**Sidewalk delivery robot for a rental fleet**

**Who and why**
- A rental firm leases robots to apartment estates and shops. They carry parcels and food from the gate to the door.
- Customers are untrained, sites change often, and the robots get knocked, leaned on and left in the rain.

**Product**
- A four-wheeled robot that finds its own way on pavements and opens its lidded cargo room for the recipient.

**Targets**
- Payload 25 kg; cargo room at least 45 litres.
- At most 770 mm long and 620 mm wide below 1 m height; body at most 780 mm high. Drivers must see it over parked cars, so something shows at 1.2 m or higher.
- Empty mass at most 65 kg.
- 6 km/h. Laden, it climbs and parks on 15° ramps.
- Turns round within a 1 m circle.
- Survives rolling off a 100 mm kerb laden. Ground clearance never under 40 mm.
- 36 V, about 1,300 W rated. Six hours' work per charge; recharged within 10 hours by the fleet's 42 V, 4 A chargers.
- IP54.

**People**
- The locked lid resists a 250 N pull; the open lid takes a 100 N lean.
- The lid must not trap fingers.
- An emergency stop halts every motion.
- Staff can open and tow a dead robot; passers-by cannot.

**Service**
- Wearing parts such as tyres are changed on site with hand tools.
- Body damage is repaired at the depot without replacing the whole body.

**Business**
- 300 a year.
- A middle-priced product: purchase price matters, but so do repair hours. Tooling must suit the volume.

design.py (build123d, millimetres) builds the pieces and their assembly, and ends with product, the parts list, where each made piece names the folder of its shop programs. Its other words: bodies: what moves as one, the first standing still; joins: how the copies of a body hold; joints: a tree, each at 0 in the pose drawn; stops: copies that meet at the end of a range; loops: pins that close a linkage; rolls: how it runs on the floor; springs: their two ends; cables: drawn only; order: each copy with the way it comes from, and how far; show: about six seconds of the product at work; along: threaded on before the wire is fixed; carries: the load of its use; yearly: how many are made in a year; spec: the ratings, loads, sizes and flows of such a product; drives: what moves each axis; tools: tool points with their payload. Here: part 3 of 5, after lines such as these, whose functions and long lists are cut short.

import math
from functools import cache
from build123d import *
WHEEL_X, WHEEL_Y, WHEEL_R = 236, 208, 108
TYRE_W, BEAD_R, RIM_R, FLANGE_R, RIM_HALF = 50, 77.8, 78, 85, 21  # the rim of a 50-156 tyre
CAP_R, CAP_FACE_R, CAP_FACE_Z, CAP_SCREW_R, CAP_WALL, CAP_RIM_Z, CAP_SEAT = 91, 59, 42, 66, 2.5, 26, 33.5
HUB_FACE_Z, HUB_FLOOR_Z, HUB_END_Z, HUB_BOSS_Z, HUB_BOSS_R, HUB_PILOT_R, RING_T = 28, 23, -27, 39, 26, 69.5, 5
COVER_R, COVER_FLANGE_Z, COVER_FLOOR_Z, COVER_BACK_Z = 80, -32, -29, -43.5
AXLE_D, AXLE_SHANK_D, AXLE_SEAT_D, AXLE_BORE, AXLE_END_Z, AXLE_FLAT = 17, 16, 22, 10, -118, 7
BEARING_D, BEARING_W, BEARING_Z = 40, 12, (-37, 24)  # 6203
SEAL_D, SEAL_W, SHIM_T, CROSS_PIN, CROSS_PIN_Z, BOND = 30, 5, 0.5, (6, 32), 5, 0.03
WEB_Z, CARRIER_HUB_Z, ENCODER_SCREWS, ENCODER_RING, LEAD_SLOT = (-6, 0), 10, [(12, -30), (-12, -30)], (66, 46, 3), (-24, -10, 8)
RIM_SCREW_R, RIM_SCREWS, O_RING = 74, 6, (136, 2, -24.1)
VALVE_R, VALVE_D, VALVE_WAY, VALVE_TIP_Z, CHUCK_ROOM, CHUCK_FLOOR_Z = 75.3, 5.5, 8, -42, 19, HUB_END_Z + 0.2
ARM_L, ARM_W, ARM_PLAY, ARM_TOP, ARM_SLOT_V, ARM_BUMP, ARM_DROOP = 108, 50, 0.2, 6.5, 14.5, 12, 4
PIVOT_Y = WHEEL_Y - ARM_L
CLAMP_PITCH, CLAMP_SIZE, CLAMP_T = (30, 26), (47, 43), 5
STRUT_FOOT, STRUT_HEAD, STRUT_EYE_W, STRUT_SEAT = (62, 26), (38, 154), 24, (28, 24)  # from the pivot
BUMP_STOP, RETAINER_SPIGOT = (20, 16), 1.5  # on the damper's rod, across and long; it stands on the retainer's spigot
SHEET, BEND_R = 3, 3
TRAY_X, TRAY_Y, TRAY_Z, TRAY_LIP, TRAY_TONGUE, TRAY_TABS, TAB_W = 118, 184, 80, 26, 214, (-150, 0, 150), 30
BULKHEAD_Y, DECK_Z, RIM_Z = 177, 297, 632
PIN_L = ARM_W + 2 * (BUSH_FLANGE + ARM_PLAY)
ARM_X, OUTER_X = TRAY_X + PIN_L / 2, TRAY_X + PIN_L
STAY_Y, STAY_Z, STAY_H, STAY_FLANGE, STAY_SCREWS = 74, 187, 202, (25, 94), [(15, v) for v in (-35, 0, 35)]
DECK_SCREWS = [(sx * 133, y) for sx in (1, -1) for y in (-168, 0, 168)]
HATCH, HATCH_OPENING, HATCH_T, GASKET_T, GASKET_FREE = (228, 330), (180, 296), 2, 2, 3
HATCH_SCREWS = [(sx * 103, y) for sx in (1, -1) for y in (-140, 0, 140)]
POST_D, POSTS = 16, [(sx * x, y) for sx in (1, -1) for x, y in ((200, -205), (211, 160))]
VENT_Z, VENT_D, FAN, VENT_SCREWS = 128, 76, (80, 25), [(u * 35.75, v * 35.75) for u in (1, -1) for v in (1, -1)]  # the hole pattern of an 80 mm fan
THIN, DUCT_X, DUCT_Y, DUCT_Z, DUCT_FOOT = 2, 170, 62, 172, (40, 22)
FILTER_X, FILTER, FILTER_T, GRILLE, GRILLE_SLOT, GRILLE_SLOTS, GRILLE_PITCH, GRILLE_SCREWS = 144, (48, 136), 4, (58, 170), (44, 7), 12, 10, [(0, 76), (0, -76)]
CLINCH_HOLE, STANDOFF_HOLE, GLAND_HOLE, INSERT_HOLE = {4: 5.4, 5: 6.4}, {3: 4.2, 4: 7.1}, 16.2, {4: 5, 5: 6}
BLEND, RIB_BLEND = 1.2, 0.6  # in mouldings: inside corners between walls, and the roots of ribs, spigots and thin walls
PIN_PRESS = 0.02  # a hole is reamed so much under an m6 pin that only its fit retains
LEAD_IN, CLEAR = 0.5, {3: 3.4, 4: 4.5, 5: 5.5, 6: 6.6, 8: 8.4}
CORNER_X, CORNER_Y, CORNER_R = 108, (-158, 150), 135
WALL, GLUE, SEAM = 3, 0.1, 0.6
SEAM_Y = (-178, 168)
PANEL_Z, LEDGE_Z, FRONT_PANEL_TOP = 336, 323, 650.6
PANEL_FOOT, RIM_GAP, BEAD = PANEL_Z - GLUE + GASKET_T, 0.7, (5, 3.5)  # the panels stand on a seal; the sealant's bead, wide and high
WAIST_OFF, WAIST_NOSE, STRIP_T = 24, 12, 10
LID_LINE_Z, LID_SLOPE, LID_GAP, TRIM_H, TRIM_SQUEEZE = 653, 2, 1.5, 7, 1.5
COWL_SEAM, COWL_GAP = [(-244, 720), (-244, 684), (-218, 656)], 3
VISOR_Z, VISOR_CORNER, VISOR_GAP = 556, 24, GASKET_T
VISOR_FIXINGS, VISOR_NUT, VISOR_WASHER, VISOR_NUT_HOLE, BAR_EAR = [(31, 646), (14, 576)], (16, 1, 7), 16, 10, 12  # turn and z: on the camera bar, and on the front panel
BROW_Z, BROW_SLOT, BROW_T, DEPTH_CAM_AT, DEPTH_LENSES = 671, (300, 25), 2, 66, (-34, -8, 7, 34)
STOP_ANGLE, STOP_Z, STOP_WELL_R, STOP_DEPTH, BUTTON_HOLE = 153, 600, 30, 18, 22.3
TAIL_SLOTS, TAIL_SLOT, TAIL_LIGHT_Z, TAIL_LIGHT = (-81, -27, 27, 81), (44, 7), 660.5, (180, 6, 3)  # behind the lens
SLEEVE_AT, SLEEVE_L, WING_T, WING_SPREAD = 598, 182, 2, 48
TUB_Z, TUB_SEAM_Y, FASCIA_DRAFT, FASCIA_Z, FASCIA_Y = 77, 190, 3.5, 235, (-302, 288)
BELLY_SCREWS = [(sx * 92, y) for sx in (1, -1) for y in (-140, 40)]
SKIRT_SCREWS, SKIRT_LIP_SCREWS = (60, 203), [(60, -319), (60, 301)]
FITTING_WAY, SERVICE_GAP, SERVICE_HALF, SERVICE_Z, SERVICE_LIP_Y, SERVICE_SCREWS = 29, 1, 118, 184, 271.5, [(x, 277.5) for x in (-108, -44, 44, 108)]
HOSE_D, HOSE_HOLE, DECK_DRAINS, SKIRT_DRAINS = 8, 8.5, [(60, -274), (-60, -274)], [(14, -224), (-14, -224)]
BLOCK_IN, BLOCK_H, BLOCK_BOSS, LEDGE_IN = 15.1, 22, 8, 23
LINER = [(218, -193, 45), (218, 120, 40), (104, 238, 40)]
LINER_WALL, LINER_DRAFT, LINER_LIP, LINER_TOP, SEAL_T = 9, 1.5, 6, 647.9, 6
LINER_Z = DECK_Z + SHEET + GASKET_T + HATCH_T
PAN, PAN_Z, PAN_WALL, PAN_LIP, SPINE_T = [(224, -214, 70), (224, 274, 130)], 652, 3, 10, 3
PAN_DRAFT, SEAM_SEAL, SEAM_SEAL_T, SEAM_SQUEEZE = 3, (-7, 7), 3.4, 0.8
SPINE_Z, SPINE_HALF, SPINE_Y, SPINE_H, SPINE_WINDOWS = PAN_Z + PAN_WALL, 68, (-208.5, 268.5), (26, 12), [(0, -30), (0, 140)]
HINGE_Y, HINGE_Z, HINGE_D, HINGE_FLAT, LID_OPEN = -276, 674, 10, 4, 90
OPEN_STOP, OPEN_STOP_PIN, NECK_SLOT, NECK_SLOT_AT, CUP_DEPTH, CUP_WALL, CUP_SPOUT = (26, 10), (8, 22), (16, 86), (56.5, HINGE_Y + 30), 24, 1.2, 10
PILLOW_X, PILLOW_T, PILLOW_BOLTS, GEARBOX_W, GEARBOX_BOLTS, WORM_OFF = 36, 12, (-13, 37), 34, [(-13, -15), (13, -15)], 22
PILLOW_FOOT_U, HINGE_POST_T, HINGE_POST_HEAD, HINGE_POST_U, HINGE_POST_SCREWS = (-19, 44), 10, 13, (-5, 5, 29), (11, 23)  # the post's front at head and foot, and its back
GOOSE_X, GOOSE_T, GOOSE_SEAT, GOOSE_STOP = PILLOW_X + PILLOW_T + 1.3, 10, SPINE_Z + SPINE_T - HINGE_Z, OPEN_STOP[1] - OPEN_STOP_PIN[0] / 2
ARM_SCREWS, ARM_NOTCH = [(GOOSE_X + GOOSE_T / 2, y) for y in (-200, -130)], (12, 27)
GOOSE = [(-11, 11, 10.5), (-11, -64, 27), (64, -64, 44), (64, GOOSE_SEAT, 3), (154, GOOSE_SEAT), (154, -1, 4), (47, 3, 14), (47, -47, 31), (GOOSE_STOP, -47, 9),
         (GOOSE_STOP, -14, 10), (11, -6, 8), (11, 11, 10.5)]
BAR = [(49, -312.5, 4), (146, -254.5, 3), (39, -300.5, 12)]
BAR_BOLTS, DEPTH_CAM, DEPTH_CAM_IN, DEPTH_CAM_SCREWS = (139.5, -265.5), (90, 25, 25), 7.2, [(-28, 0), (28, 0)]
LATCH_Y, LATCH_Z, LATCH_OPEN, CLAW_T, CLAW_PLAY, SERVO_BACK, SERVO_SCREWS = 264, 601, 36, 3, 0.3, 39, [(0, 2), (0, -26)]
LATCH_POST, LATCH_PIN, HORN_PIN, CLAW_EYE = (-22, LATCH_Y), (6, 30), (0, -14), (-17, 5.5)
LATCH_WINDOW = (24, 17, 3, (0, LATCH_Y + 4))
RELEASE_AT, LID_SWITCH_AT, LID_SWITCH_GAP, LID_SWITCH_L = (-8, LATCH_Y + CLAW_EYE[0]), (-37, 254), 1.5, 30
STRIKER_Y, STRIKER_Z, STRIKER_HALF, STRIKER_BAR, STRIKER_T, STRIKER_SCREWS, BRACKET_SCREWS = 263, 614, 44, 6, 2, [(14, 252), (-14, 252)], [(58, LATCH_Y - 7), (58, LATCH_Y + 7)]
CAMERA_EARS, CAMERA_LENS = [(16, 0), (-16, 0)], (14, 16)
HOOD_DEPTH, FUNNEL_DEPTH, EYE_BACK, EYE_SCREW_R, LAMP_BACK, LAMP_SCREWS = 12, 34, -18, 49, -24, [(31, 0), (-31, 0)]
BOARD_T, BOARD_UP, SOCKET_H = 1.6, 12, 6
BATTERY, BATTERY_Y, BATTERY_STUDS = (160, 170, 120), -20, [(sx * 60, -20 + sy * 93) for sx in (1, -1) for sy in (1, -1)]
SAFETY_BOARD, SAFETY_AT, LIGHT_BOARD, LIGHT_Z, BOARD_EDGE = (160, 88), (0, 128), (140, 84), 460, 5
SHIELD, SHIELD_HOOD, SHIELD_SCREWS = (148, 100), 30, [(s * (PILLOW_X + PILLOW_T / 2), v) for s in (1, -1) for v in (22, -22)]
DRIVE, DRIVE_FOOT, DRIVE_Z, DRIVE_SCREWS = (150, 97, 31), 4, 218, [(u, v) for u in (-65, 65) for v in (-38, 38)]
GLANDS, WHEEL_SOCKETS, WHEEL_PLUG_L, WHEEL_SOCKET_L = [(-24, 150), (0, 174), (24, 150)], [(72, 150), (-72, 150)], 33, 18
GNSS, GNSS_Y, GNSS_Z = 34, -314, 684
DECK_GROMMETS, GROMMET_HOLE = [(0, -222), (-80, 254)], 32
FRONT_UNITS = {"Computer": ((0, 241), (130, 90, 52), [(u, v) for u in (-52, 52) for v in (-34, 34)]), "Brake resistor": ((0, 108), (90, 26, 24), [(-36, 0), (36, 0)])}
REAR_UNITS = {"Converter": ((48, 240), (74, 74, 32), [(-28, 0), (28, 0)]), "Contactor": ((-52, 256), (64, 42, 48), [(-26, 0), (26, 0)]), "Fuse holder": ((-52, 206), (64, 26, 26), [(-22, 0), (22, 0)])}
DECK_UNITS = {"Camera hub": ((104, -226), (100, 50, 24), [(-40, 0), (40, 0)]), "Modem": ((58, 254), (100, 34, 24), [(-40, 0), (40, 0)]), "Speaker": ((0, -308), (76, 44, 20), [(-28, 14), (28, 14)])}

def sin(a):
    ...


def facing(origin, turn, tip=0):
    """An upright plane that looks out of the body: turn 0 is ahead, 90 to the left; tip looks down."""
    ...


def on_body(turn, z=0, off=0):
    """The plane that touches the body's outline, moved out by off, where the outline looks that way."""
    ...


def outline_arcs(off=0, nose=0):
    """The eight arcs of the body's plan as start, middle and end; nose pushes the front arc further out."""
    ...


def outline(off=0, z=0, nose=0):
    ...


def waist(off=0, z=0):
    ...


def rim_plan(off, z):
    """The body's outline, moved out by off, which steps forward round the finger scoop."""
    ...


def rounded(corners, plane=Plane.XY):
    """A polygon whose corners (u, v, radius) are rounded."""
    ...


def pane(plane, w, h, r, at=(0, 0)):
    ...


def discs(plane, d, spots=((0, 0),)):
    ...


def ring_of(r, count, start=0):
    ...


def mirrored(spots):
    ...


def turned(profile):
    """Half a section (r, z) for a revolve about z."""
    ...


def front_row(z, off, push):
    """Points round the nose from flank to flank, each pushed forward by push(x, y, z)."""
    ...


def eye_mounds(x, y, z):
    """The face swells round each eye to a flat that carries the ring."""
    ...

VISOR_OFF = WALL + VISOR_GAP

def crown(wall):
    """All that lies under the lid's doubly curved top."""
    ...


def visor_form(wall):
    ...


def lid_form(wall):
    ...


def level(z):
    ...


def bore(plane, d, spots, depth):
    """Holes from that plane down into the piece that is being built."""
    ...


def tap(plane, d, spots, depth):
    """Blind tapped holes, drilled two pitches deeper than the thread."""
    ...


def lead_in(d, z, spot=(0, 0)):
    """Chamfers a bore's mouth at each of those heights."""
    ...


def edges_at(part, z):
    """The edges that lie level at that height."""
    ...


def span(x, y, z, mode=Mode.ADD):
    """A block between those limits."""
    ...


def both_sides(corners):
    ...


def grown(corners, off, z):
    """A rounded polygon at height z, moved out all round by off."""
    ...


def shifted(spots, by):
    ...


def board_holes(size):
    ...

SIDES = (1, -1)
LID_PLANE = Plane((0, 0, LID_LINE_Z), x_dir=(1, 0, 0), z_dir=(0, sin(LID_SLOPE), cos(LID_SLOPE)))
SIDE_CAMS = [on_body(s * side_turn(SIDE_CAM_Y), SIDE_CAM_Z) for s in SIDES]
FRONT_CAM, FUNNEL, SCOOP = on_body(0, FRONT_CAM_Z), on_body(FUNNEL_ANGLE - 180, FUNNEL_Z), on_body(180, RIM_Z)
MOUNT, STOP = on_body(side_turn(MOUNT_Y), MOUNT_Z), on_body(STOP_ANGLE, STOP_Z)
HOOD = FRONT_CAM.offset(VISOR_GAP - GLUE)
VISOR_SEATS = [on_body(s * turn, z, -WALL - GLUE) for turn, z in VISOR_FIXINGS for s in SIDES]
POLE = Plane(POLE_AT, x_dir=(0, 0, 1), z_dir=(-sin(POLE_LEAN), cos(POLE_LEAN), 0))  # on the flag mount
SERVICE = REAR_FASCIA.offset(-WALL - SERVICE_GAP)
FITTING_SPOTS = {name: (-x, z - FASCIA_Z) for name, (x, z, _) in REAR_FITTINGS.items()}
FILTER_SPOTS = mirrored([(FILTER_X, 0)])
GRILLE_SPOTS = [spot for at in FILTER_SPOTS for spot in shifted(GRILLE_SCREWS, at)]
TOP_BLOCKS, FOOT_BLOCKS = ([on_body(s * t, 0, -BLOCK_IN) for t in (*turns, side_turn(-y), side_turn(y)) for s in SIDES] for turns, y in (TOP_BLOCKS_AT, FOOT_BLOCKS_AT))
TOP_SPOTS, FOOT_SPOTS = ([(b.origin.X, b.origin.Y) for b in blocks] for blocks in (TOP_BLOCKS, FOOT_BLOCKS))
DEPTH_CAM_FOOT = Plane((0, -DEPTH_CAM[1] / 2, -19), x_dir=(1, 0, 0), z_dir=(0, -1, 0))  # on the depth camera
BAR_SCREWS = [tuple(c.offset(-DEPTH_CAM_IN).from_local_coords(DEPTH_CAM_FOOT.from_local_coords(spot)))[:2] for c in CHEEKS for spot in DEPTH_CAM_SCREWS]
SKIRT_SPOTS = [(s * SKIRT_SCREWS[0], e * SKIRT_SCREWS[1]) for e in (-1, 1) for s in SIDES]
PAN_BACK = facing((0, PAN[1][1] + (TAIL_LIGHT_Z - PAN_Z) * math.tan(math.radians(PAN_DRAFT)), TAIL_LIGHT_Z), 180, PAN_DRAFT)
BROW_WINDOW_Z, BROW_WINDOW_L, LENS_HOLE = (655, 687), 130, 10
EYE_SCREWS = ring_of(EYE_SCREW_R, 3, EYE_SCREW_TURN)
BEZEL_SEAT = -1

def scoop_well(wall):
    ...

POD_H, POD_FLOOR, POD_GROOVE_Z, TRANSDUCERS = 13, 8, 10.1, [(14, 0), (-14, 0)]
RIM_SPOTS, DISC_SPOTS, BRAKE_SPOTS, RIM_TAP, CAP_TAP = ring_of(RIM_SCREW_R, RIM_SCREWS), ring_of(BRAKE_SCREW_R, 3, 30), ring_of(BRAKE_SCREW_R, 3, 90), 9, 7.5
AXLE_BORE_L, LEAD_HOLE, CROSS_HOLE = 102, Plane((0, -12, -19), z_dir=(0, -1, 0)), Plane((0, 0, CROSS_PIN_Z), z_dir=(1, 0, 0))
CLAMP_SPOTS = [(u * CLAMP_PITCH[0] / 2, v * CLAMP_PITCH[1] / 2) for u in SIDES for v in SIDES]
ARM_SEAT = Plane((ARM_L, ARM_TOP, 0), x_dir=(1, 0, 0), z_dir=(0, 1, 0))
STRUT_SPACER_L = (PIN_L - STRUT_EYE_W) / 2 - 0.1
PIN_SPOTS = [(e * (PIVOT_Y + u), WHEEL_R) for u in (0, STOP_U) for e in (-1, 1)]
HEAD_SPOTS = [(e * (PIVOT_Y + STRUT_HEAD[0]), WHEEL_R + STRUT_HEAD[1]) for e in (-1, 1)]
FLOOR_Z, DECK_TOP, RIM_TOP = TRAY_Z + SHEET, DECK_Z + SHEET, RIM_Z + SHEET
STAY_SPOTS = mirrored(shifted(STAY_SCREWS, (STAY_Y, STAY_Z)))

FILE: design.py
PILLOW_SPOTS, HINGE_POST_SPOTS = (mirrored([(PILLOW_X + PILLOW_T / 2, HINGE_Y + u) for u in screws]) for screws in (PILLOW_BOLTS, HINGE_POST_SCREWS))
MOTOR_AT, MOTOR_D, MOTOR_HOLE, RIM_LEADS = (PILLOW_X - GEARBOX_W / 2, HINGE_Y + WORM_OFF), 31, 33, [(-102, -244), (102, -244)]


def make_rim_plate():
    top = level(RIM_TOP)
    with BuildPart() as rim:
        extrude(rim_plan(-WALL - RIM_GAP, RIM_Z), SHEET)
        extrude(grown(LINER, 0.7, RIM_Z), SHEET, mode=Mode.SUBTRACT)
        windows = [LATCH_WINDOW] + [(*NECK_SLOT, 2, spot) for spot in mirrored([NECK_SLOT_AT])]
        for window in windows:
            extrude(pane(top, *window), -SHEET, mode=Mode.SUBTRACT)
        for d, spots in ((CLEAR[6], [*POSTS, LATCH_POST]), (CLEAR[4], BRACKET_SCREWS), (CLEAR[5], PILLOW_SPOTS + TOP_SPOTS), (CLINCH_HOLE[5], mirrored([BAR_BOLTS])),
                         (MOTOR_HOLE, [MOTOR_AT]), (GROMMET_HOLE, RIM_LEADS), (CLEAR[8], [LID_SWITCH_AT])):
            bore(top, d, spots, SHEET)
    return rim.part


def make_neck_cup():
    """Closes a hinge arm's slot from below; a hose takes what it catches to the street."""
    (w, l), t = NECK_SLOT, CUP_WALL
    with BuildPart() as cup:
        extrude(pane(Plane.XY, w + 2 * t, l + 2 + 2 * t, 2 + t), -CUP_DEPTH - t, taper=1)
        fillet(edges_at(cup, -CUP_DEPTH - t), RIB_BLEND + t)
        extrude(pane(Plane.XY, w + 20, l + 20, 3), -t)
        extrude(discs(level(-CUP_DEPTH - t), HOSE_D - 1), -CUP_SPOUT, taper=1)
        extrude(pane(Plane.XY, w, l + 2, 2), -CUP_DEPTH, taper=1, mode=Mode.SUBTRACT)
        roots = [edge for z in (-t, -CUP_DEPTH - t) for face in cup.faces().filter_by(Plane.XY) if abs(face.center().Z - z) < 0.001 for edge in face.inner_wires().edges()]
        fillet([*roots, *edges_at(cup, -CUP_DEPTH)], RIB_BLEND)
        extrude(pane(Plane.XY, w + 2 * t + 5.1, l + 10, 3, (2.45, 0)), -CUP_DEPTH - t - CUP_SPOUT, mode=Mode.INTERSECT)  # the flange ends at the wall beside the hinge post
        extrude(discs(level(-CUP_DEPTH), HOSE_D - 3.8), -CUP_SPOUT - t, taper=1, mode=Mode.SUBTRACT)
    return cup.part


BAR_H, BAR_SINK, BAR_WEB = BROW_Z - DEPTH_CAM[1] / 2 - RIM_TOP, 9, 6
BAR_SEATS = [Plane(Pos(0, 0, -RIM_TOP) * seat.location) for seat in VISOR_SEATS[:2]]


def bar_plan():
    """Each end is an ear that the visor is screwed to, so that its window keeps its distance from the cameras."""
    ear = [(*tuple(VISOR_SEATS[0].from_local_coords((u, 0, -back)))[:2], r) for u, back, r in ((-12, 0, 20), (7, 0, 2), (7, BAR_EAR, 2), (-11, BAR_EAR, 9))]
    return rounded(both_sides([BAR[0], *ear, *BAR[1:]]))


def make_camera_gasket():
    """Stuck behind the brow window; the depth camera squeezes it by a third, and so shuts the lens holes."""
    with BuildPart() as gasket:
        extrude(pane(Plane.XY, DEPTH_CAM[0] - 2, DEPTH_CAM[1] - 2, 5), GASKET_FREE)
        bore(level(GASKET_FREE), LENS_HOLE, [(u, 0) for u in DEPTH_LENSES], GASKET_FREE)
    return gasket.part


def make_camera_bar():
    with BuildPart() as bar:
        extrude(bar_plan(), BAR_H)
        bore(level(BAR_H), CLEAR[3], BAR_SCREWS, BAR_H)
        extrude(discs(Plane.XY, 6.5, BAR_SCREWS), BAR_H - BAR_WEB, mode=Mode.SUBTRACT)
        bore(level(BAR_H), CLEAR[5], mirrored([BAR_BOLTS]), BAR_H)
        bore(level(BAR_H), 9.5, mirrored([BAR_BOLTS]), BAR_SINK)
        for seat in BAR_SEATS:
            bore(seat, CLEAR[4], [(0, 0)], BAR_EAR)
    return bar.part


def liner_form(wall):
    with BuildPart() as form:
        extrude(grown(LINER, -wall + (LINER_TOP + 1 - RIM_TOP) * sin(LINER_DRAFT), LINER_TOP + 1), LINER_Z + wall - LINER_TOP - 1, taper=LINER_DRAFT)
        fillet(form.edges().group_by(Axis.Z)[0], 20 - wall)
    return form.part


def make_cargo_liner():
    """A tub of expanded polypropylene: it stands on the hatch, its lip covers the rim plate's edge, and it lifts out by hand."""
    with BuildPart() as liner:
        add(liner_form(0))
        split(bisect_by=level(LINER_TOP - 1), keep=Keep.BOTTOM)
        extrude(grown(LINER, LINER_LIP, RIM_TOP), LINER_TOP - RIM_TOP, taper=2)
        add(liner_form(LINER_WALL), mode=Mode.SUBTRACT)
        extrude(discs(level(LINER_Z), 15, HATCH_SCREWS), 3, taper=10, mode=Mode.SUBTRACT)
    return liner.part


def make_lid_seal():
    """Soft foam at its free thickness; the latched lid squeezes it by a third."""
    with BuildPart() as seal:
        extrude(grown(LINER, 0, 0), SEAL_T)
        extrude(grown(LINER, -8, 0), SEAL_T, mode=Mode.SUBTRACT)
    return seal.part


def make_foot_seal():
    """Stuck on the waist ledge at its free thickness; the panels' lower edges squeeze it by a third, down to their blocks."""
    z = PANEL_Z - GLUE
    with BuildPart() as seal:
        with BuildSketch(level(z)):
            for off, mode in ((1, Mode.ADD), (-WALL, Mode.SUBTRACT)):
                arcs = outline_arcs(off)[1:6]
                with BuildLine():
                    Spline(arcs[-1][-1], *[(p.X, p.Y) for p in front_row(PANEL_FOOT, off, eye_mounds)], arcs[0][0])
                    for arc in arcs:
                        ThreePointArc(*arc)
                make_face(mode=mode)
        extrude(amount=GASKET_FREE)
    return seal.part


SEAM_TURNS = [90 + math.degrees(math.asin((y + math.copysign(SEAM / 2, y) - corner) / (CORNER_R - WALL))) for y, corner in zip(SEAM_Y, CORNER_Y)]


def make_seam_bead():
    """Sealant in an upright seam of the panels, laid from inside; x points out of the body."""
    with BuildPart() as bead:
        with BuildSketch():
            Rectangle(1.5, BEAD[0] + 1, rotation=SEAM_TURNS[0] - 90, align=(Align.MAX, Align.CENTER))
            with Locations((WALL / 2 - 0.5, 0)):
                Rectangle(WALL, SEAM)
        extrude(amount=(RIM_Z - PANEL_FOOT) / 2, both=True)
    return bead.part


def make_rim_bead():
    """Sealant between the rim plate and the panels, and as a kerb round the latch's window: the plate is a tray that drains through the neck cups."""
    (w, h), (*window, at) = BEAD, LATCH_WINDOW
    with BuildPart() as bead:
        extrude(outline(-WALL, RIM_Z), SHEET)
        extrude(rim_plan(-WALL - RIM_GAP, RIM_Z), SHEET, mode=Mode.SUBTRACT)
        add(scoop_well(2.5).moved(SCOOP.location), mode=Mode.SUBTRACT)
        with BuildSketch(level(RIM_TOP)):
            add(rim_plan(-WALL, 0))
            add(rim_plan(-WALL - w, 0), mode=Mode.SUBTRACT)
            add(pane(Plane.XY, *[size + 2 * h for size in window], at))
            add(pane(Plane.XY, *window, at), mode=Mode.SUBTRACT)
            add(bar_plan(), mode=Mode.SUBTRACT)
            add(pane(Plane.XY, 2 * BAR[0][0], 16, 1, (0, BAR[2][1])), mode=Mode.SUBTRACT)
        extrude(amount=h)
    return bead.part


def make_visor_gasket():
    """Stuck inside the visor's lower and rear edges at its free thickness; the visor's screws squeeze it by a third against the front panel."""
    y, z, w = COWL_SEAM[2][0] - 2, VISOR_Z + 2, 6
    with BuildPart() as gasket:
        extrude(rounded([(-400, z), (y, z, VISOR_CORNER + 2), (y, FRONT_PANEL_TOP), (y - w, FRONT_PANEL_TOP), (y - w, z + w, VISOR_CORNER + 2 - w), (-400, z + w)], Plane.YZ), 300, both=True)
        extrude(outline(VISOR_GAP, VISOR_Z), 100, mode=Mode.INTERSECT)
        extrude(outline(VISOR_GAP - GASKET_FREE, VISOR_Z), 100, mode=Mode.SUBTRACT)
    return gasket.part


VISOR_NUT_L = WALL + VISOR_GAP - GLUE


def make_visor_nut():
    """Its perforated base is bonded inside the visor, in a jig; its collar sets the gap."""
    base, t, collar = VISOR_NUT
    with BuildPart() as nut:
        revolve(turned([(2, 0), (collar / 2, 0), (collar / 2, VISOR_NUT_L - t), (base / 2, VISOR_NUT_L - t), (base / 2, VISOR_NUT_L), (2, VISOR_NUT_L)]), Axis.Z)
        bore(level(VISOR_NUT_L), 2, ring_of(5.7, 6), t)
    return nut.part


def seam_band(a, b):
    """The side view of a band along the visor's rear edge, from a to b behind it."""
    return rounded([*[(y + a, z) for y, z in COWL_SEAM], *[(y + b, z) for y, z in COWL_SEAM[::-1]]], Plane.YZ)


def make_seam_seal():
    """Stuck under the visor's rear edge. The lid presses its lip, and it leads the rain in the seam down both flanks and out over the edge strip."""
    with BuildPart() as seal:
        for form, wall, band in ((visor_form, WALL + GLUE, (SEAM_SEAL[0], COWL_GAP - 0.2)), (lid_form, WALL - SEAM_SQUEEZE, (COWL_GAP / 2, SEAM_SEAL[1]))):
            with BuildPart():
                add(form(wall))
                add(form(wall + SEAM_SEAL_T), mode=Mode.SUBTRACT)
                extrude(seam_band(*band), 300, both=True, mode=Mode.INTERSECT)
        split(bisect_by=LID_PLANE.offset(-LID_GAP), keep=Keep.TOP)
    return seal.part


# ================================================================ Lid hinge and latch; z lies along the hinge, y is up
PILLOW_SINK = 4.5

PILLOW_SIDE, PILLOW_TAP = [*[(u, RIM_TOP - HINGE_Z) for u in PILLOW_FOOT_U], (PILLOW_FOOT_U[1], -20, 10), (35, 0, 20), (35, 18.5, 8.5), (PILLOW_FOOT_U[0], 18.5, 14)], 11
PILLOW_FOOT = Plane((0, RIM_TOP - HINGE_Z, PILLOW_T / 2), x_dir=(1, 0, 0), z_dir=(0, -1, 0))


def make_hinge_block():
    with BuildPart() as block:
        extrude(rounded(PILLOW_SIDE), PILLOW_T)
        bore(level(PILLOW_T), HINGE_D + 2, [(0, 0)], PILLOW_T)
        lead_in(HINGE_D + 2, (0, PILLOW_T))
        bore(level(PILLOW_T), CLEAR[4], GEARBOX_BOLTS, PILLOW_T)
        bore(level(PILLOW_T), 8, GEARBOX_BOLTS, PILLOW_SINK)
        bore(level(PILLOW_T), OPEN_STOP_PIN[0] - PIN_PRESS, [OPEN_STOP], PILLOW_T)
        tap(PILLOW_FOOT, 5, [(v, 0) for v in PILLOW_BOLTS], PILLOW_TAP)
    return block.part


HINGE_POST_TOP, HINGE_POST_FOOT = (Plane((0, z - HINGE_Z, 0), x_dir=(1, 0, 0), z_dir=(0, way, 0)) for z, way in ((RIM_Z, 1), (DECK_TOP, -1)))
HINGE_POST_BACK = Plane((HINGE_POST_U[2], LIGHT_Z - HINGE_Z, 0), x_dir=(0, 1, 0), z_dir=(1, 0, 0))
HINGE_POST_TAPS = [(HINGE_POST_FOOT, 5, [(u, 0) for u in HINGE_POST_SCREWS], 14.5), (HINGE_POST_BACK, 4, [(v, 0) for _, v in SHIELD_SCREWS[:2]], 9.5)]


def hinge_post_side():
    (a, b), (head, foot, back), top, low = PILLOW_FOOT_U, HINGE_POST_U, RIM_Z - HINGE_Z, DECK_TOP - HINGE_Z
    neck = top - HINGE_POST_HEAD
    return rounded([(b, top), (a, top), (a, neck, 1), (head, neck, 3), (foot, low), (back, low), (back, neck, 3), (b, neck, 1)])


def make_hinge_post():
    """A hinge block is screwed to it through the rim plate, so that the lid's weight and a push on the open lid go to the deck."""
    with BuildPart() as post:
        extrude(hinge_post_side(), HINGE_POST_T / 2, both=True)
        bore(HINGE_POST_TOP, CLEAR[5], [(u, 0) for u in PILLOW_BOLTS], HINGE_POST_HEAD)
        for plane, d, spots, depth in HINGE_POST_TAPS:
            tap(plane, d, spots, depth)
    return post.part


def make_board_shield():
    """Holds the light board upright on the hinge posts, high above the deck and under a hood; z looks at the liner."""
    (w, h), t = SHIELD, THIN
    with BuildPart() as shield:
        extrude(rounded([(-h / 2, 0), (h / 2, 0, 2 * t), (h / 2, SHIELD_HOOD), (h / 2 - t, SHIELD_HOOD), (h / 2 - t, t, t), (-h / 2, t)], Plane.YZ), w / 2, both=True)
        bore(level(t), STANDOFF_HOLE[3], board_holes(LIGHT_BOARD), t)
        bore(level(t), CLEAR[4], SHIELD_SCREWS, t)
    return shield.part


def d_hole(plane, play):
    with BuildSketch(plane) as hole:
        Circle(HINGE_D / 2 + play)
        split(bisect_by=Plane.XZ.offset(-HINGE_FLAT - play), keep=Keep.TOP)
    return hole.sketch


SHAFT_R, SHAFT_HALF = HINGE_D / 2 - 0.02, round(GOOSE_X + GOOSE_T + 1)


def make_hinge_shaft():
    with BuildPart() as shaft:
        extrude(discs(Plane.XY, 2 * SHAFT_R), SHAFT_HALF, both=True)
        chamfer(shaft.edges().filter_by(GeomType.CIRCLE), 0.5)
        span((-6, 6), (HINGE_FLAT, 6), (-SHAFT_HALF, SHAFT_HALF), Mode.SUBTRACT)
    return shaft.part


GOOSE_GRUB, GOOSE_FOOT = Plane((0, GOOSE[0][1], GOOSE_T / 2), z_dir=(0, 1, 0)), Plane((-HINGE_Y, GOOSE_SEAT, GOOSE_T / 2), x_dir=(1, 0, 0), z_dir=(0, -1, 0))
GOOSE_SPOTS, GOOSE_TAP, GOOSE_PLAY = [(y, 0) for _, y in ARM_SCREWS], 10.5, 0.02


def make_hinge_arm():
    """Swan neck that swings clear of the visor's roof, and reaches into the lid with a finger on the spine. Its set screw bears on the shaft's flat."""
    with BuildPart() as arm:
        extrude(rounded(GOOSE), GOOSE_T)
        extrude(d_hole(Plane.XY, GOOSE_PLAY), GOOSE_T, mode=Mode.SUBTRACT)
        bore(GOOSE_GRUB, 5, [(0, 0)], GOOSE[0][1])
        tap(GOOSE_FOOT, 5, GOOSE_SPOTS, GOOSE_TAP)
    return arm.part


def make_lid_spine():
    """A channel from the hinge arms to the striker; its sides fall with the lid's crown."""
    x, t, r, (front, rear), (high, low) = SPINE_HALF, SPINE_T, BEND_R, SPINE_Y, SPINE_H
    with BuildPart() as spine:
        extrude(rounded(both_sides([(x, 0, r + t), (x, high), (x - t, high), (x - t, t, r)]), Plane.XZ.offset(-front)), rear - front, dir=(0, 1, 0))
        extrude(rounded([(ARM_SCREWS[1][1], high), (rear, low), (rear, high)], Plane.YZ), x, both=True, mode=Mode.SUBTRACT)
        for at in SPINE_WINDOWS:
            extrude(pane(Plane.XY, 90, 150, 20, at), t, mode=Mode.SUBTRACT)
        bore(level(t), CLEAR[5], mirrored(ARM_SCREWS), t)
        bore(level(t), CLINCH_HOLE[4], STRIKER_SCREWS, t)
    return spine.part


def make_lid_gearmotor():
    with BuildPart() as motor:
        extrude(rounded([(-18, 18, 17), (-18, -31, 3), (WORM_OFF + 16, -31, 3), (WORM_OFF + 16, 6, 6), (14, 18, 14)]), -GEARBOX_W)
        extrude(discs(Plane((WORM_OFF, -31, -GEARBOX_W / 2), z_dir=(0, -1, 0)), MOTOR_D), 72)
        bore(Plane.XY, 16.1, [(0, 0)], GEARBOX_W)
        bore(Plane.XY, 4, GEARBOX_BOLTS, 10)
    return motor.part


def make_gearmotor_output():
    with BuildPart() as sleeve:
        extrude(discs(level(-0.5), 16), 1 - GEARBOX_W)
        extrude(d_hole(Plane.XY, 0.02), -GEARBOX_W, mode=Mode.SUBTRACT)
    return sleeve.part


def make_latch_claw():
    """It runs on the post's pin alone. The horn turns it by a screw head in its slot, which takes up what the two axes lie apart; the release cord hangs in its eye."""
    under = STRIKER_Z + STRIKER_BAR + 0.3 - LATCH_Z
    hook = [(-4, 8, 2), (-4, under, 1), (1.5, under, 2), (9.5, under + 1, 0.5), (5, under + 8, 4), (-12, under + 8, 7)]  # its ramp draws the lid onto the seal, and its land lies over the pin
    with BuildPart() as claw:
        extrude(rounded([(-7, -22, 6), (7, -22, 6), (11, 8, 6), *hook, (-12, 10, 2), (-21.5, 10, 4), (-21.5, 1, 4), (-10, -3, 4)]), CLAW_T)
        with BuildSketch(), Locations(HORN_PIN):
            SlotOverall(9, 5.8, rotation=90)
        extrude(amount=CLAW_T, mode=Mode.SUBTRACT)
        bore(level(CLAW_T), LATCH_PIN[0] + 0.3, [(0, 0)], CLAW_T)
        bore(level(CLAW_T), 3, [CLAW_EYE], CLAW_T)
    return claw.part


def make_striker():
    """The lid switch senses its foot."""
    t, y, toe = STRIKER_T, STRIKER_Y, STRIKER_SCREWS[0][1] - 6
    with BuildPart() as striker:
        extrude(rounded([(y + t, STRIKER_Z), (y + t, PAN_Z, 2 * t), (toe, PAN_Z), (toe, PAN_Z - t), (y, PAN_Z - t, t), (y, STRIKER_Z)], Plane.YZ), STRIKER_HALF, both=True)
        for s in SIDES:
            extrude(pane(Plane.XZ.offset(-y), STRIKER_HALF, 60, 3, (s * (9 + STRIKER_HALF / 2), PAN_Z - 40)), 3, both=True, mode=Mode.SUBTRACT)
        extrude(pane(Plane.XZ.offset(-y), 8, 13, 1.5, (0, STRIKER_Z + STRIKER_BAR + 6.5)), 3, both=True, mode=Mode.SUBTRACT)
        bore(level(PAN_Z), CLEAR[4], STRIKER_SCREWS, t)
    return striker.part


def make_latch_bracket():
    x, t, low = SERVO_BACK, SHEET, LATCH_Z - 35
    with BuildPart() as bracket:
        extrude(rounded([(x, low), (x, RIM_Z, BEND_R + t), (x + 28, RIM_Z), (x + 28, RIM_Z - t), (x + t, RIM_Z - t, BEND_R), (x + t, low)], Plane.XZ.offset(-LATCH_Y)), 14, both=True)
        bore(Plane.YZ.offset(x + t), CLEAR[3], shifted(SERVO_SCREWS, (LATCH_Y, LATCH_Z)), t)
        bore(level(RIM_Z), CLINCH_HOLE[4], BRACKET_SCREWS, t)
    return bracket.part


HORN_Z = (CLAW_T / 2 + CLAW_PLAY, CLAW_T / 2 + CLAW_PLAY + 4)
CLAW_SPACER_Z = (LATCH_POST[0] + POST_D / 2, -HORN_Z[0])


def make_latch_servo():
    with BuildPart() as servo:
        extrude(pane(level(SERVO_BACK), 26, 46, 3, (0, -12)), HORN_Z[1] + 0.5 - SERVO_BACK)
        bore(level(SERVO_BACK), 3, SERVO_SCREWS, 7)
        bore(level(HORN_Z[1] + 8), 8.1, [(0, 0)], 8)
    return servo.part


def make_servo_horn():
    with BuildPart() as horn:
        revolve(turned([(0, HORN_Z[0]), (8, HORN_Z[0]), (8, HORN_Z[1]), (4, HORN_Z[1]), (4, HORN_Z[1] + 7.9), (0, HORN_Z[1] + 7.9)]), Axis.Z)
        extrude(pane(level(HORN_Z[0]), 9, 9 - HORN_PIN[1], 4, (0, HORN_PIN[1] / 2)), HORN_Z[1] - HORN_Z[0])
        bore(level(HORN_Z[1]), 3, [HORN_PIN], 4)
    return horn.part


# ================================================================ Boards and bought electrics
def bare_board(shape, holes):
    with BuildPart() as board:
        extrude(shape, BOARD_T)
        bore(level(BOARD_T), 3.2, holes, BOARD_T)
    return board.part


EYE_BOARD_D, EYE_PLUG, LAMP_BOARD, LAMP_BOARD_OFF, LAMP_PLUG, PLUG_H = 106, (-35, 0), (76, 70), -9, (0, -35), 7
SAFETY_PLUGS = {"supply": (60, 33), "CAN": (20, 34), "fan": (-12, 34), "stop": (-26, 34), "tow switch": (-46, 33), "tow feed": (-63, 33), "lid supply": (72, -8),
                "rear right": (-62, -35), "front right": (-42, -35), "contactor": (16, -35), "front left": (42, -35), "rear left": (62, -35)}
LIGHT_PLUGS = {"supply": (52, 32), "CAN": (14, 33), "latch": (-12, 33), "lid supply": (-25, 32), "lid": (-38, 32), "lid angle": (-52, 33), "seam": (-63, 11), "lid switch": (-63, -2), "edge": (-63, -14),
               "tail": (-36, -31), "waist": (-24, -31), "right lamp": (-12, -31), "right eye": (10, -31), "left eye": (21.5, -31), "left lamp": (32, -31), "right range": (42.5, -31), "left range": (54, -31)}


def make_safety_board():
    return bare_board(pane(Plane.XY, *SAFETY_BOARD, 3), board_holes(SAFETY_BOARD))


def make_light_board():
    return bare_board(pane(Plane.XY, *LIGHT_BOARD, 3), board_holes(LIGHT_BOARD))


def make_eye_board():
    return bare_board(discs(Plane.XY, EYE_BOARD_D), EYE_SCREWS)


def make_lamp_board():
    return bare_board(pane(Plane.XY, *LAMP_BOARD, 3, (0, LAMP_BOARD_OFF)), LAMP_SCREWS)


def cased(size, screws, fins=0, sockets=(), foot=0):
    """A bought unit in its case: tapped holes behind or holes through a foot, cooling fins in front, and sockets (x, width) along its lower edge."""
    w, h, t = size
    with BuildPart() as unit:
        extrude(pane(Plane.XY, w, h, 4), t)
        if fins:
            with Locations((0, 0, t)), GridLocations(w / (fins + 2), 1, fins + 1, 1):
                Box(w / (fins + 2) * 0.6, h, t / 2, mode=Mode.SUBTRACT)
        for x, width in sockets:
            span((x - width / 2, x + width / 2), (-h / 2 - SOCKET_H, -h / 2), (t / 2 - 5, t / 2 + 5))
        if foot:
            bore(level(t), 9, screws, t - foot)
        bore(level(foot or 8), CLEAR[4] if foot else 4, screws, foot or 8)
    return unit.part


def make_battery():
    w, l, h = BATTERY
    studs = shifted(BATTERY_STUDS, (0, -BATTERY_Y))
    with BuildPart() as pack:
        extrude(pane(Plane.XY, w, l, 8), h)
        fillet(pack.edges().group_by(Axis.Z)[-1], 5)
        extrude(pane(Plane.XY, w - 16, 2 * studs[0][1] + 14, 5), 4)
        bore(level(4), CLEAR[5], studs, 4)
        extrude(rounded(both_sides([(45, h), (45, h + 26, 10)]), Plane.XZ), 8, both=True)
        extrude(rounded(both_sides([(38, h), (38, h + 20, 5)]), Plane.XZ), 8, both=True, mode=Mode.SUBTRACT)
        extrude(pane(level(h), 44, 16, 3, (0, 60)), 8)
    return pack.part


def make_camera():
    with BuildPart() as camera:
        extrude(pane(Plane.XY, 41, 11, 5), -2)
        extrude(pane(Plane.XY, 24, 24, 3), -16)
        revolve(turned([(0, 0), (CAMERA_LENS[0] / 2, 0), (CAMERA_LENS[0] / 2, CAMERA_LENS[1]), (5, CAMERA_LENS[1]), (4, CAMERA_LENS[1] - 1), (0, CAMERA_LENS[1] - 0.4)]), Axis.Z)
        extrude(discs(Plane((0, -12, -11), z_dir=(0, -1, 0)), 7), 6)
        bore(Plane.XY, 3.2, CAMERA_EARS, 2)
    return camera.part


def make_depth_camera():
    w, h, t = DEPTH_CAM
    with BuildPart() as camera:
        extrude(pane(Plane.XY, w, h, 6), -t)
        extrude(discs(Plane.XY, 8, [(u, 0) for u in DEPTH_LENSES]), 0.2)
        bore(DEPTH_CAM_FOOT, 3, DEPTH_CAM_SCREWS, 6)
    return camera.part


def make_range_sensor():
    with BuildPart() as sensor:
        extrude(pane(level(POD_FLOOR - 2), 54, 24, 12), -20)
        extrude(discs(level(POD_FLOOR - 2), 16, TRANSDUCERS), 3.5)
        bore(level(POD_FLOOR + 1.5), 11, TRANSDUCERS, 0.8)
    return sensor.part


def make_waist_light():
    with BuildPart() as strip:
        extrude(waist(0, DECK_Z), LEDGE_Z - GLUE - DECK_Z)
        extrude(waist(-STRIP_T, DECK_Z), LEDGE_Z - DECK_Z, mode=Mode.SUBTRACT)
    return strip.part


def make_rim_trim():
    """The dark edge strip on the panels. The shut lid folds its soft lip, which seals the gap; a finger between the two presses the sensing core, which stops the lid and sends it back."""
    with BuildPart() as trim:
        for outer, inner, top in ((VISOR_OFF, -WALL, -LID_GAP), (VISOR_OFF - 0.5, VISOR_GAP + 0.5, TRIM_SQUEEZE)):
            with BuildPart():
                extrude(rim_plan(outer, 620), 50)
                extrude(rim_plan(inner, 620), 50, mode=Mode.SUBTRACT)
                split(bisect_by=LID_PLANE.offset(top), keep=Keep.BOTTOM)
        split(bisect_by=LID_PLANE.offset(-LID_GAP - TRIM_H), keep=Keep.TOP)
        span((-300, 300), (COWL_SEAM[2][0] + 1, 400), (0, 700), Mode.INTERSECT)
    return trim.part


def make_tail_light():
    with BuildPart() as strip:
        extrude(pane(PAN_BACK, *TAIL_LIGHT[:2], 1), TAIL_LIGHT[2])
    return strip.part


def make_gnss_antenna():
    """Stuck under the visor's plastic roof, with no metal over it."""
    with BuildPart() as antenna:
        extrude(pane(level(GNSS_Z), GNSS, GNSS, 5, (0, GNSS_Y)), 20)
        add(crown(WALL + GLUE), mode=Mode.INTERSECT)
    return antenna.part


def make_fan():
    size, t = FAN
    with BuildPart() as fan:
        extrude(pane(Plane.XY, size, size, 4), t)
        bore(level(t), VENT_D, [(0, 0)], t)
        bore(level(t), 4.3, VENT_SCREWS, t)
        extrude(discs(Plane.XY, 33), t - 2)
        with PolarLocations(VENT_D / 3, 4, 45):
            Box(VENT_D / 3 + 2, 3, 3, align=(Align.CENTER, Align.CENTER, Align.MIN))
        with PolarLocations(VENT_D / 3, 7), Locations(Location((0, 0, t / 2 + 1), (40, 0, 0))):
            Box(VENT_D / 4 + 2, 20, 1.2)
    return fan.part


def make_air_filter():
    """A mat at its free thickness, in the belly's opening; the grille presses its ends against the duct's feet."""
    with BuildPart() as mat:
        extrude(pane(Plane.XY, *FILTER, 4), FILTER_T)
    return mat.part


def make_wheel_socket():
    with BuildPart() as socket:
        extrude(hexagon(0, 19), 3.5)
        revolve(turned([(0, 0), (8, 0), (8, -9), (6.5, -9), (6.5, -WHEEL_SOCKET_L), (0, -WHEEL_SOCKET_L)]), Axis.Z)
        bore(level(3.5), 12, [(0, 0)], 9)
    return socket.part


def make_wheel_plug():
    """Slim enough to pass the wheel's bearing and seal."""
    with BuildPart() as plug:
        revolve(turned([(0, -3.5), (6, -3.5), (6, 3.5), (7.75, 3.5), (7.75, WHEEL_PLUG_L - 10), (5.5, WHEEL_PLUG_L), (0, WHEEL_PLUG_L)]), Axis.Z)
    return plug.part


def panel_fitting(thread, head, body):
    """A round unit in a panel hole: its head (r, z) above z = 0, its thread and its body behind."""
    with BuildPart() as unit:
        revolve(turned([(0, head[0][1]), *head, (head[-1][0], 0), (thread / 2, 0), (thread / 2, -12), (thread / 2 - 1.5, -12), (thread / 2 - 1.5, -body), (0, -body)]), Axis.Z)
    return unit.part


def make_antenna():
    with BuildPart() as antenna:
        revolve(turned([(0, -12), (5, -12), (5, 30), (4, 34), (4, 152, 3), (0, 152)]), Axis.Z)
    return antenna.part


def make_grommet():
    r = GROMMET_HOLE / 2
    with BuildPart() as grommet:
        revolve(turned([(0, 1), (r - 3, 1), (r - 3, -2), (r, -2), (r + 0.8, 0), (r, 0), (r, SHEET), (r + 3, SHEET), (r + 3, SHEET + 2), (r - 3, SHEET + 2), (r - 3, 2), (0, 2)]), Axis.Z)  # the cables pierce its membrane
    return grommet.part


# ================================================================ Standard parts
def hexagon(z, across):
    with BuildSketch(level(z)) as shape:
        RegularPolygon(across / 2, 6, major_radius=False)
    return shape.sketch


@cache
def socket_screw(d, length):
    head, key = {3: (5.5, 2.5), 4: (7, 3), 5: (8.5, 4), 6: (10, 5), 8: (13, 6)}[d]
    with BuildPart() as screw:
        revolve(turned([(0, d), (head / 2 - d / 12, d), (head / 2, 0.9 * d), (head / 2, 0), (d / 2, 0), (d / 2, d / 8 - length), (0.39 * d, -length), (0, -length)]), Axis.Z)
        extrude(hexagon(d, key), -0.55 * d, mode=Mode.SUBTRACT)
    return screw.part


@cache
def button_screw(d, length):
    head, key = {3: (5.7, 2), 4: (7.6, 2.5), 5: (9.5, 3), 6: (10.5, 4)}[d]
    with BuildPart() as screw:
        revolve(turned([(0, 0.55 * d), (0.39 * d, 0.55 * d), (0.45 * head, 0.25 * d), (head / 2, 0.08 * d), (head / 2, 0), (d / 2, 0), (d / 2, d / 8 - length), (0.39 * d, -length), (0, -length)]), Axis.Z)
        extrude(hexagon(0.55 * d, key), -0.33 * d, mode=Mode.SUBTRACT)
    return screw.part


def flanged_screw(d, length, flange):
    with BuildPart() as screw:
        add(button_screw(d, length))
        revolve(turned([(0, 0), (flange / 2, 0), (flange / 2, 0.8), (0, 1.2)]), Axis.Z)
    return screw.part


@cache
def tapping_screw(d=2.9, length=9.5, head=(5.5, 2.4)):
    r, h = head[0] / 2, head[1]
    with BuildPart() as screw:
        revolve(turned([(0, h), (0.66 * r, h), (r, 0.58 * h), (r, 0), (d / 2, 0), (d / 2, 0.8 * d - length), (d / 10, -length), (0, -length)]), Axis.Z)
    return screw.part


@cache
def nut(d, across, high, collar=0):
    with BuildPart() as part:
        extrude(hexagon(0, across), high)
        if collar:
            extrude(discs(level(high), 0.93 * across), collar)
        bore(level(high + collar), d, [(0, 0)], high + collar)
    return part.part


@cache
def clinch_nut(d):
    with BuildPart() as part:
        revolve(turned([(d / 2, 2), ({4: 3.95, 5: 4.35}[d], 2), ({4: 3.95, 5: 4.35}[d], 0), (CLINCH_HOLE[d] / 2, 0), (CLINCH_HOLE[d] / 2, -0.9), (d / 2, -0.9)]), Axis.Z)
    return part.part


def rod(d, length):
    with BuildPart() as part:
        extrude(discs(Plane.XY, d), length)
    return part.part


def make_gland():
    with BuildPart() as gland:
        extrude(hexagon(0, 19), 3.5)
        revolve(turned([(0, -8), (8, -8), (8, 0), (7.6, 0), (7.6, 5.5), (10.6, 5.5), (10.6, 19), (7.6, 25), (0, 25)]), Axis.Z)
        bore(level(25), 10, [(0, 0)], 33)
    return gland.part


# ================================================================ Where the copies stand
def on(base, spots=((0, 0),), z=0, flip=False, turn=0):
    """Places on a plane or location, or on each of a list of them; flip turns the piece over."""
    bases = base if isinstance(base, list) else [base]
    return [(b.location if isinstance(b, Plane) else b) * Location((u, v, z), (0, 180 * flip, 0)) * Rot(0, 0, turn) for b in bases for u, v in spots]


def across(side, x, spots):
    """Places on a plane x from the middle that look out to that side."""
    return [Plane((side * x, y, z), x_dir=(0, side, 0), z_dir=(side, 0, 0)).location for y, z in spots]


def upright(plane, z, up):
    """A panel block at that height, standing up or hanging down from it."""
    return Plane((plane.origin.X, plane.origin.Y, z), x_dir=plane.z_dir.cross(Vector(0, 0, up)), z_dir=(0, 0, up)).location


HOME = Location()
CORNERS = {"front left": (1, -1), "rear left": (1, 1), "front right": (-1, -1), "rear right": (-1, 1)}
WHEEL_PHASE = (-23, 15, -25, 50)
AXLES = [across(s, WHEEL_X, [(e * WHEEL_Y, WHEEL_R)])[0] for s, e in CORNERS.values()]
ROTORS = [axle * Rot(0, 0, a) for axle, a in zip(AXLES, WHEEL_PHASE)]
ARMS = [Plane((s * ARM_X, e * PIVOT_Y, WHEEL_R), x_dir=(0, e, 0), z_dir=(e, 0, 0)) for s, e in CORNERS.values()]
FEET, HEADS = ([arm.from_local_coords((*at, 0)) for arm in ARMS] for at in (STRUT_FOOT, STRUT_HEAD))
RODS = [Plane(f, x_dir=(1, 0, 0), z_dir=h - f) for f, h in zip(FEET, HEADS)]
DAMPERS = [Plane(h, x_dir=(1, 0, 0), z_dir=f - h) for f, h in zip(FEET, HEADS)]
CLAMPS = on([arm.location * ARM_SEAT.location for arm in ARMS], z=AXLE_FLAT - ARM_TOP)
PINS, BOLTS = ([p for s in SIDES for p in across(s, TRAY_X, spots)] for spots in (PIN_SPOTS, HEAD_SPOTS))
WALLS = [across(s, 0, [(0, 0)])[0] for s in SIDES]
FRONT_WALL, REAR_WALL = facing((0, -BULKHEAD_Y, 0), 0), facing((0, BULKHEAD_Y, 0), 180)
DRIVES = [across(s, TRAY_X - SHEET, [(0, DRIVE_Z)])[0] for s in SIDES]
INLET = across(-1, TRAY_X, [(0, VENT_Z)])[0]
CAMERAS = on(SIDE_CAMS, z=BEZEL_SEAT) + on(HOOD, z=5 - HOOD_DEPTH - CAMERA_LENS[1]) + on(FUNNEL, z=1 - FUNNEL_DEPTH - CAMERA_LENS[1])
PANEL_BLOCKS = [place for foot, top in zip(FOOT_BLOCKS, TOP_BLOCKS) for place in (upright(foot, PANEL_Z, 1), upright(top, RIM_Z, -1))]
HINGE, LATCH = across(1, 0, [(HINGE_Y, HINGE_Z), (LATCH_Y, LATCH_Z)])
GOOSES = on(HINGE, z=GOOSE_X) + on(HINGE, z=-GOOSE_X - GOOSE_T)
SHIELD_SEAT = facing((0, HINGE_Y + HINGE_POST_U[2], LIGHT_Z), 180)
SEAM_BEADS = [Location(on_body(s * SEAM_TURNS[e > 0], (PANEL_FOOT + RIM_Z) / 2, -WALL).origin, (180 * (e > 0), 180 * (s < 0), 0)) for s, e in CORNERS.values()]
ANTENNA_PLUG, ANTENNA_PLUG_L = across(1, 30, [(266, 281)])[0], 24
MAST = MOUNT.location * POLE.location
SLEEVE = MAST * Pos(0, 0, SLEEVE_AT)
SAFETY_Z = TRAY_Z + BOARD_UP
UNITS = {**{n: on(FRONT_WALL, [u[0]], *((SHEET, False) if n == "Brake resistor" else (0, True)))[0] for n, u in FRONT_UNITS.items()},
         **{n: on(REAR_WALL, [u[0]], 0, True)[0] for n, u in REAR_UNITS.items()},
         **{n: on(HOME, [u[0]], DECK_TOP, turn=180 * (n == "Modem"))[0] for n, u in DECK_UNITS.items()}}
UNIT_SIZES = {**FRONT_UNITS, **REAR_UNITS, **DECK_UNITS}
FITTINGS = {n: on(SERVICE, [spot], 0.05)[0] for n, spot in FITTING_SPOTS.items()} | {"Stop button": on(STOP, z=0.05 - STOP_DEPTH)[0]}
SOCKETS = [facing((s * WHEEL_SOCKETS[0][0], e * (BULKHEAD_Y + SHEET), WHEEL_SOCKETS[0][1]), 90 + 90 * e) for s, e in CORNERS.values()]
LID_SWITCH_Z = PAN_Z - STRIKER_T - LID_SWITCH_GAP - LID_SWITCH_L

PLACES = {
    # Frame
    "Tray floor": [HOME], "Tray side": [HOME, Rot(0, 0, 180)], "Front bulkhead": on(FRONT_WALL), "Rear bulkhead": on(REAR_WALL), "Deck": [HOME], "Rim plate": [HOME],
    "Tray nut": on(HOME, BELLY_SCREWS + SKIRT_SPOTS, FLOOR_Z), "Lip nut": on(HOME, DECK_SCREWS, DECK_Z - SHEET, True),
    "Deck nut": on(HOME, HATCH_SCREWS, DECK_Z, True) + on(HOME, mirrored(SKIRT_LIP_SCREWS), DECK_TOP),
    "Battery stud": on(HOME, BATTERY_STUDS, TRAY_Z), "Deck screw": on(HOME, DECK_SCREWS, DECK_TOP),
    "Standoff": on(Pos(*SAFETY_AT), board_holes(SAFETY_BOARD), TRAY_Z) + on(SHIELD_SEAT, board_holes(LIGHT_BOARD)),
    "Hatch gasket": on(HOME, z=DECK_TOP), "Hatch spacer": on(HOME, HATCH_SCREWS, DECK_TOP), "Hatch": on(HOME, z=DECK_TOP + GASKET_T), "Hatch screw": on(HOME, HATCH_SCREWS, LINER_Z),
    "Post": on(HOME, POSTS, DECK_TOP), "Post screw": on(HOME, POSTS, DECK_Z, True) + on(HOME, POSTS, RIM_TOP),
    "Gland": on([FRONT_WALL, REAR_WALL], GLANDS, SHEET), "Wheel socket": on(SOCKETS), "Wheel plug": on(SOCKETS), "Grommet": on(HOME, DECK_GROMMETS, DECK_Z) + on(HOME, RIM_LEADS, RIM_Z),
    "Gland nut": on([FRONT_WALL, REAR_WALL], GLANDS, 0, True) + on(SOCKETS, z=-SHEET, flip=True) + on([FITTINGS["Charge socket"], FITTINGS["Tow socket"]], z=-THIN - 0.1, flip=True),
    "Air duct": [HOME, Rot(0, 0, 180)], "Vent nut": on(HOME, GRILLE_SPOTS, TRAY_Z + THIN), "Fan": [INLET], "Fan screw": on(INLET, VENT_SCREWS, -SHEET, True),
    "Air filter": on(HOME, FILTER_SPOTS, TUB_Z), "Air grille": on(HOME, FILTER_SPOTS, TUB_Z - THIN), "Filter screw": on(HOME, GRILLE_SPOTS, TUB_Z - THIN, True),
    "Service panel": [HOME], "Service nut": on(HOME, SERVICE_SCREWS, DECK_Z - THIN, True), "Service screw": on(HOME, SERVICE_SCREWS, DECK_TOP),
    # Suspension
    "Swing arm": on(ARMS), "Arm bush": [p for arm in ARMS for s in SIDES for p in on(arm, z=s * ARM_W / 2, flip=s < 0)],
    "Strut pin": on(ARMS, [STRUT_FOOT], -ARM_W / 2), "Damper body": on(DAMPERS), "Damper rod": on(RODS), "Strut spring": on(RODS, z=STRUT_SEAT[0]), "Spring retainer": on(RODS, z=STRUT_SEAT[0]),
    "Bump stop": on(RODS, z=STRUT_SEAT[0] + RETAINER_SPIGOT),
    "Pivot pin": PINS, "Buffer": on(PINS[2:4] + PINS[6:], z=(PIN_L - ARM_W) / 2), "Outer plate": on(WALLS, z=OUTER_X),
    "Stay": on([Plane((s * TRAY_X, e * STAY_Y, STAY_Z), x_dir=(s, 0, 0), z_dir=(0, 0, s * e)) for s, e in CORNERS.values()]),
    "Stay nut": [p for s, e in CORNERS.values() for p in on(across(s, OUTER_X - SHEET, [(e * (STAY_Y + u), STAY_Z + v) for u, v in STAY_SCREWS]), flip=True)],
    "Stay screw": on(WALLS, STAY_SPOTS, OUTER_X + SHEET), "Pin screw": on(PINS, z=-SHEET, flip=True) + on(PINS, z=PIN_L + SHEET),
    "Strut spacer": on(BOLTS) + on(BOLTS, z=PIN_L - STRUT_SPACER_L), "Strut bolt": on(BOLTS, z=PIN_L + SHEET), "Strut nut": on(BOLTS, z=-SHEET, flip=True),
    "Axle clamp": CLAMPS, "Clamp screw": on(CLAMPS, CLAMP_SPOTS, CLAMP_T),
    # Motor wheels
    **{n: AXLES for n in ("Axle", "Potting", "Stator carrier", "Stator", "Brake magnet", "Encoder head")},
    "Cross pin": on([axle * CROSS_HOLE.location for axle in AXLES], z=-CROSS_PIN[1] / 2), "Shim": on(ROTORS, z=BEARING_Z[0] - SHIM_T),

    **{n: ROTORS for n in ("Hub", "Motor cover", "Magnet ring", "Brake disc", "Brake hub", "Tyre", "Valve", "Wheel cover")},
    **{n: [p for axle in AXLES for z in BEARING_Z for p in on(axle, z=z)] for n in ("Bearing inner ring", "Bearing outer ring")},
    "Brake screw": on(AXLES, BRAKE_SPOTS, WEB_Z[0], True), "Encoder screw": on(AXLES, ENCODER_SCREWS, WEB_Z[0] - 3, True),
    "Shaft seal": on(ROTORS, z=COVER_BACK_Z), "O-ring": on(ROTORS, z=O_RING[2]), "Encoder ring": on(ROTORS, z=COVER_FLOOR_Z), "Valve cap": on(ROTORS, [(0, -VALVE_R)], VALVE_TIP_Z, True),
    "Rim ring": on(ROTORS, z=RIM_HALF), "Ring screw": on(ROTORS, RIM_SPOTS, RIM_HALF + RING_T),
    "Rim screw": on(ROTORS, RIM_SPOTS, COVER_FLANGE_Z, True), "Disc screw": on(ROTORS, DISC_SPOTS, HUB_FACE_Z), "Cover screw": on(ROTORS, ring_of(CAP_SCREW_R, 3, 90), CAP_SEAT),
    # Covers
    **{n: [HOME] for n in ("Belly", "Front skirt", "Rear skirt", "Waist ledge", "Waist light", "Front panel", "Rear panel", "Left panel", "Right panel", "Visor", "Brow window", "Cargo liner", "Rim trim", "Seam seal", "GNSS antenna")},
    "Foot seal": [HOME], "Seam bead": SEAM_BEADS, "Rim bead": [HOME], "Visor gasket": [HOME], "Visor nut": on(VISOR_SEATS), "Ear screw": on(VISOR_SEATS[:2], z=-BAR_EAR, flip=True),
    "Visor screw": on(VISOR_SEATS[2:], flip=True),
    "Towing eye": on(HOME, z=TUB_Z - THIN), "Towing screw": on(HOME, SKIRT_SPOTS[2:], TUB_Z - THIN, True),
    "Tub screw": on(HOME, BELLY_SCREWS + SKIRT_SPOTS[:2], TUB_Z, True), "Lip screw": on(HOME, mirrored(SKIRT_LIP_SCREWS), DECK_Z - WALL, True),
    "Panel block": PANEL_BLOCKS, "Block insert": on(PANEL_BLOCKS[1::2], flip=True), "Ledge spacer": on(HOME, FOOT_SPOTS, DECK_Z),
    "Foot screw": on(HOME, FOOT_SPOTS, PANEL_Z + BLOCK_BOSS), "Top screw": on(HOME, TOP_SPOTS + BRACKET_SCREWS, RIM_TOP), "Lid seal": on(HOME, z=LINER_TOP),
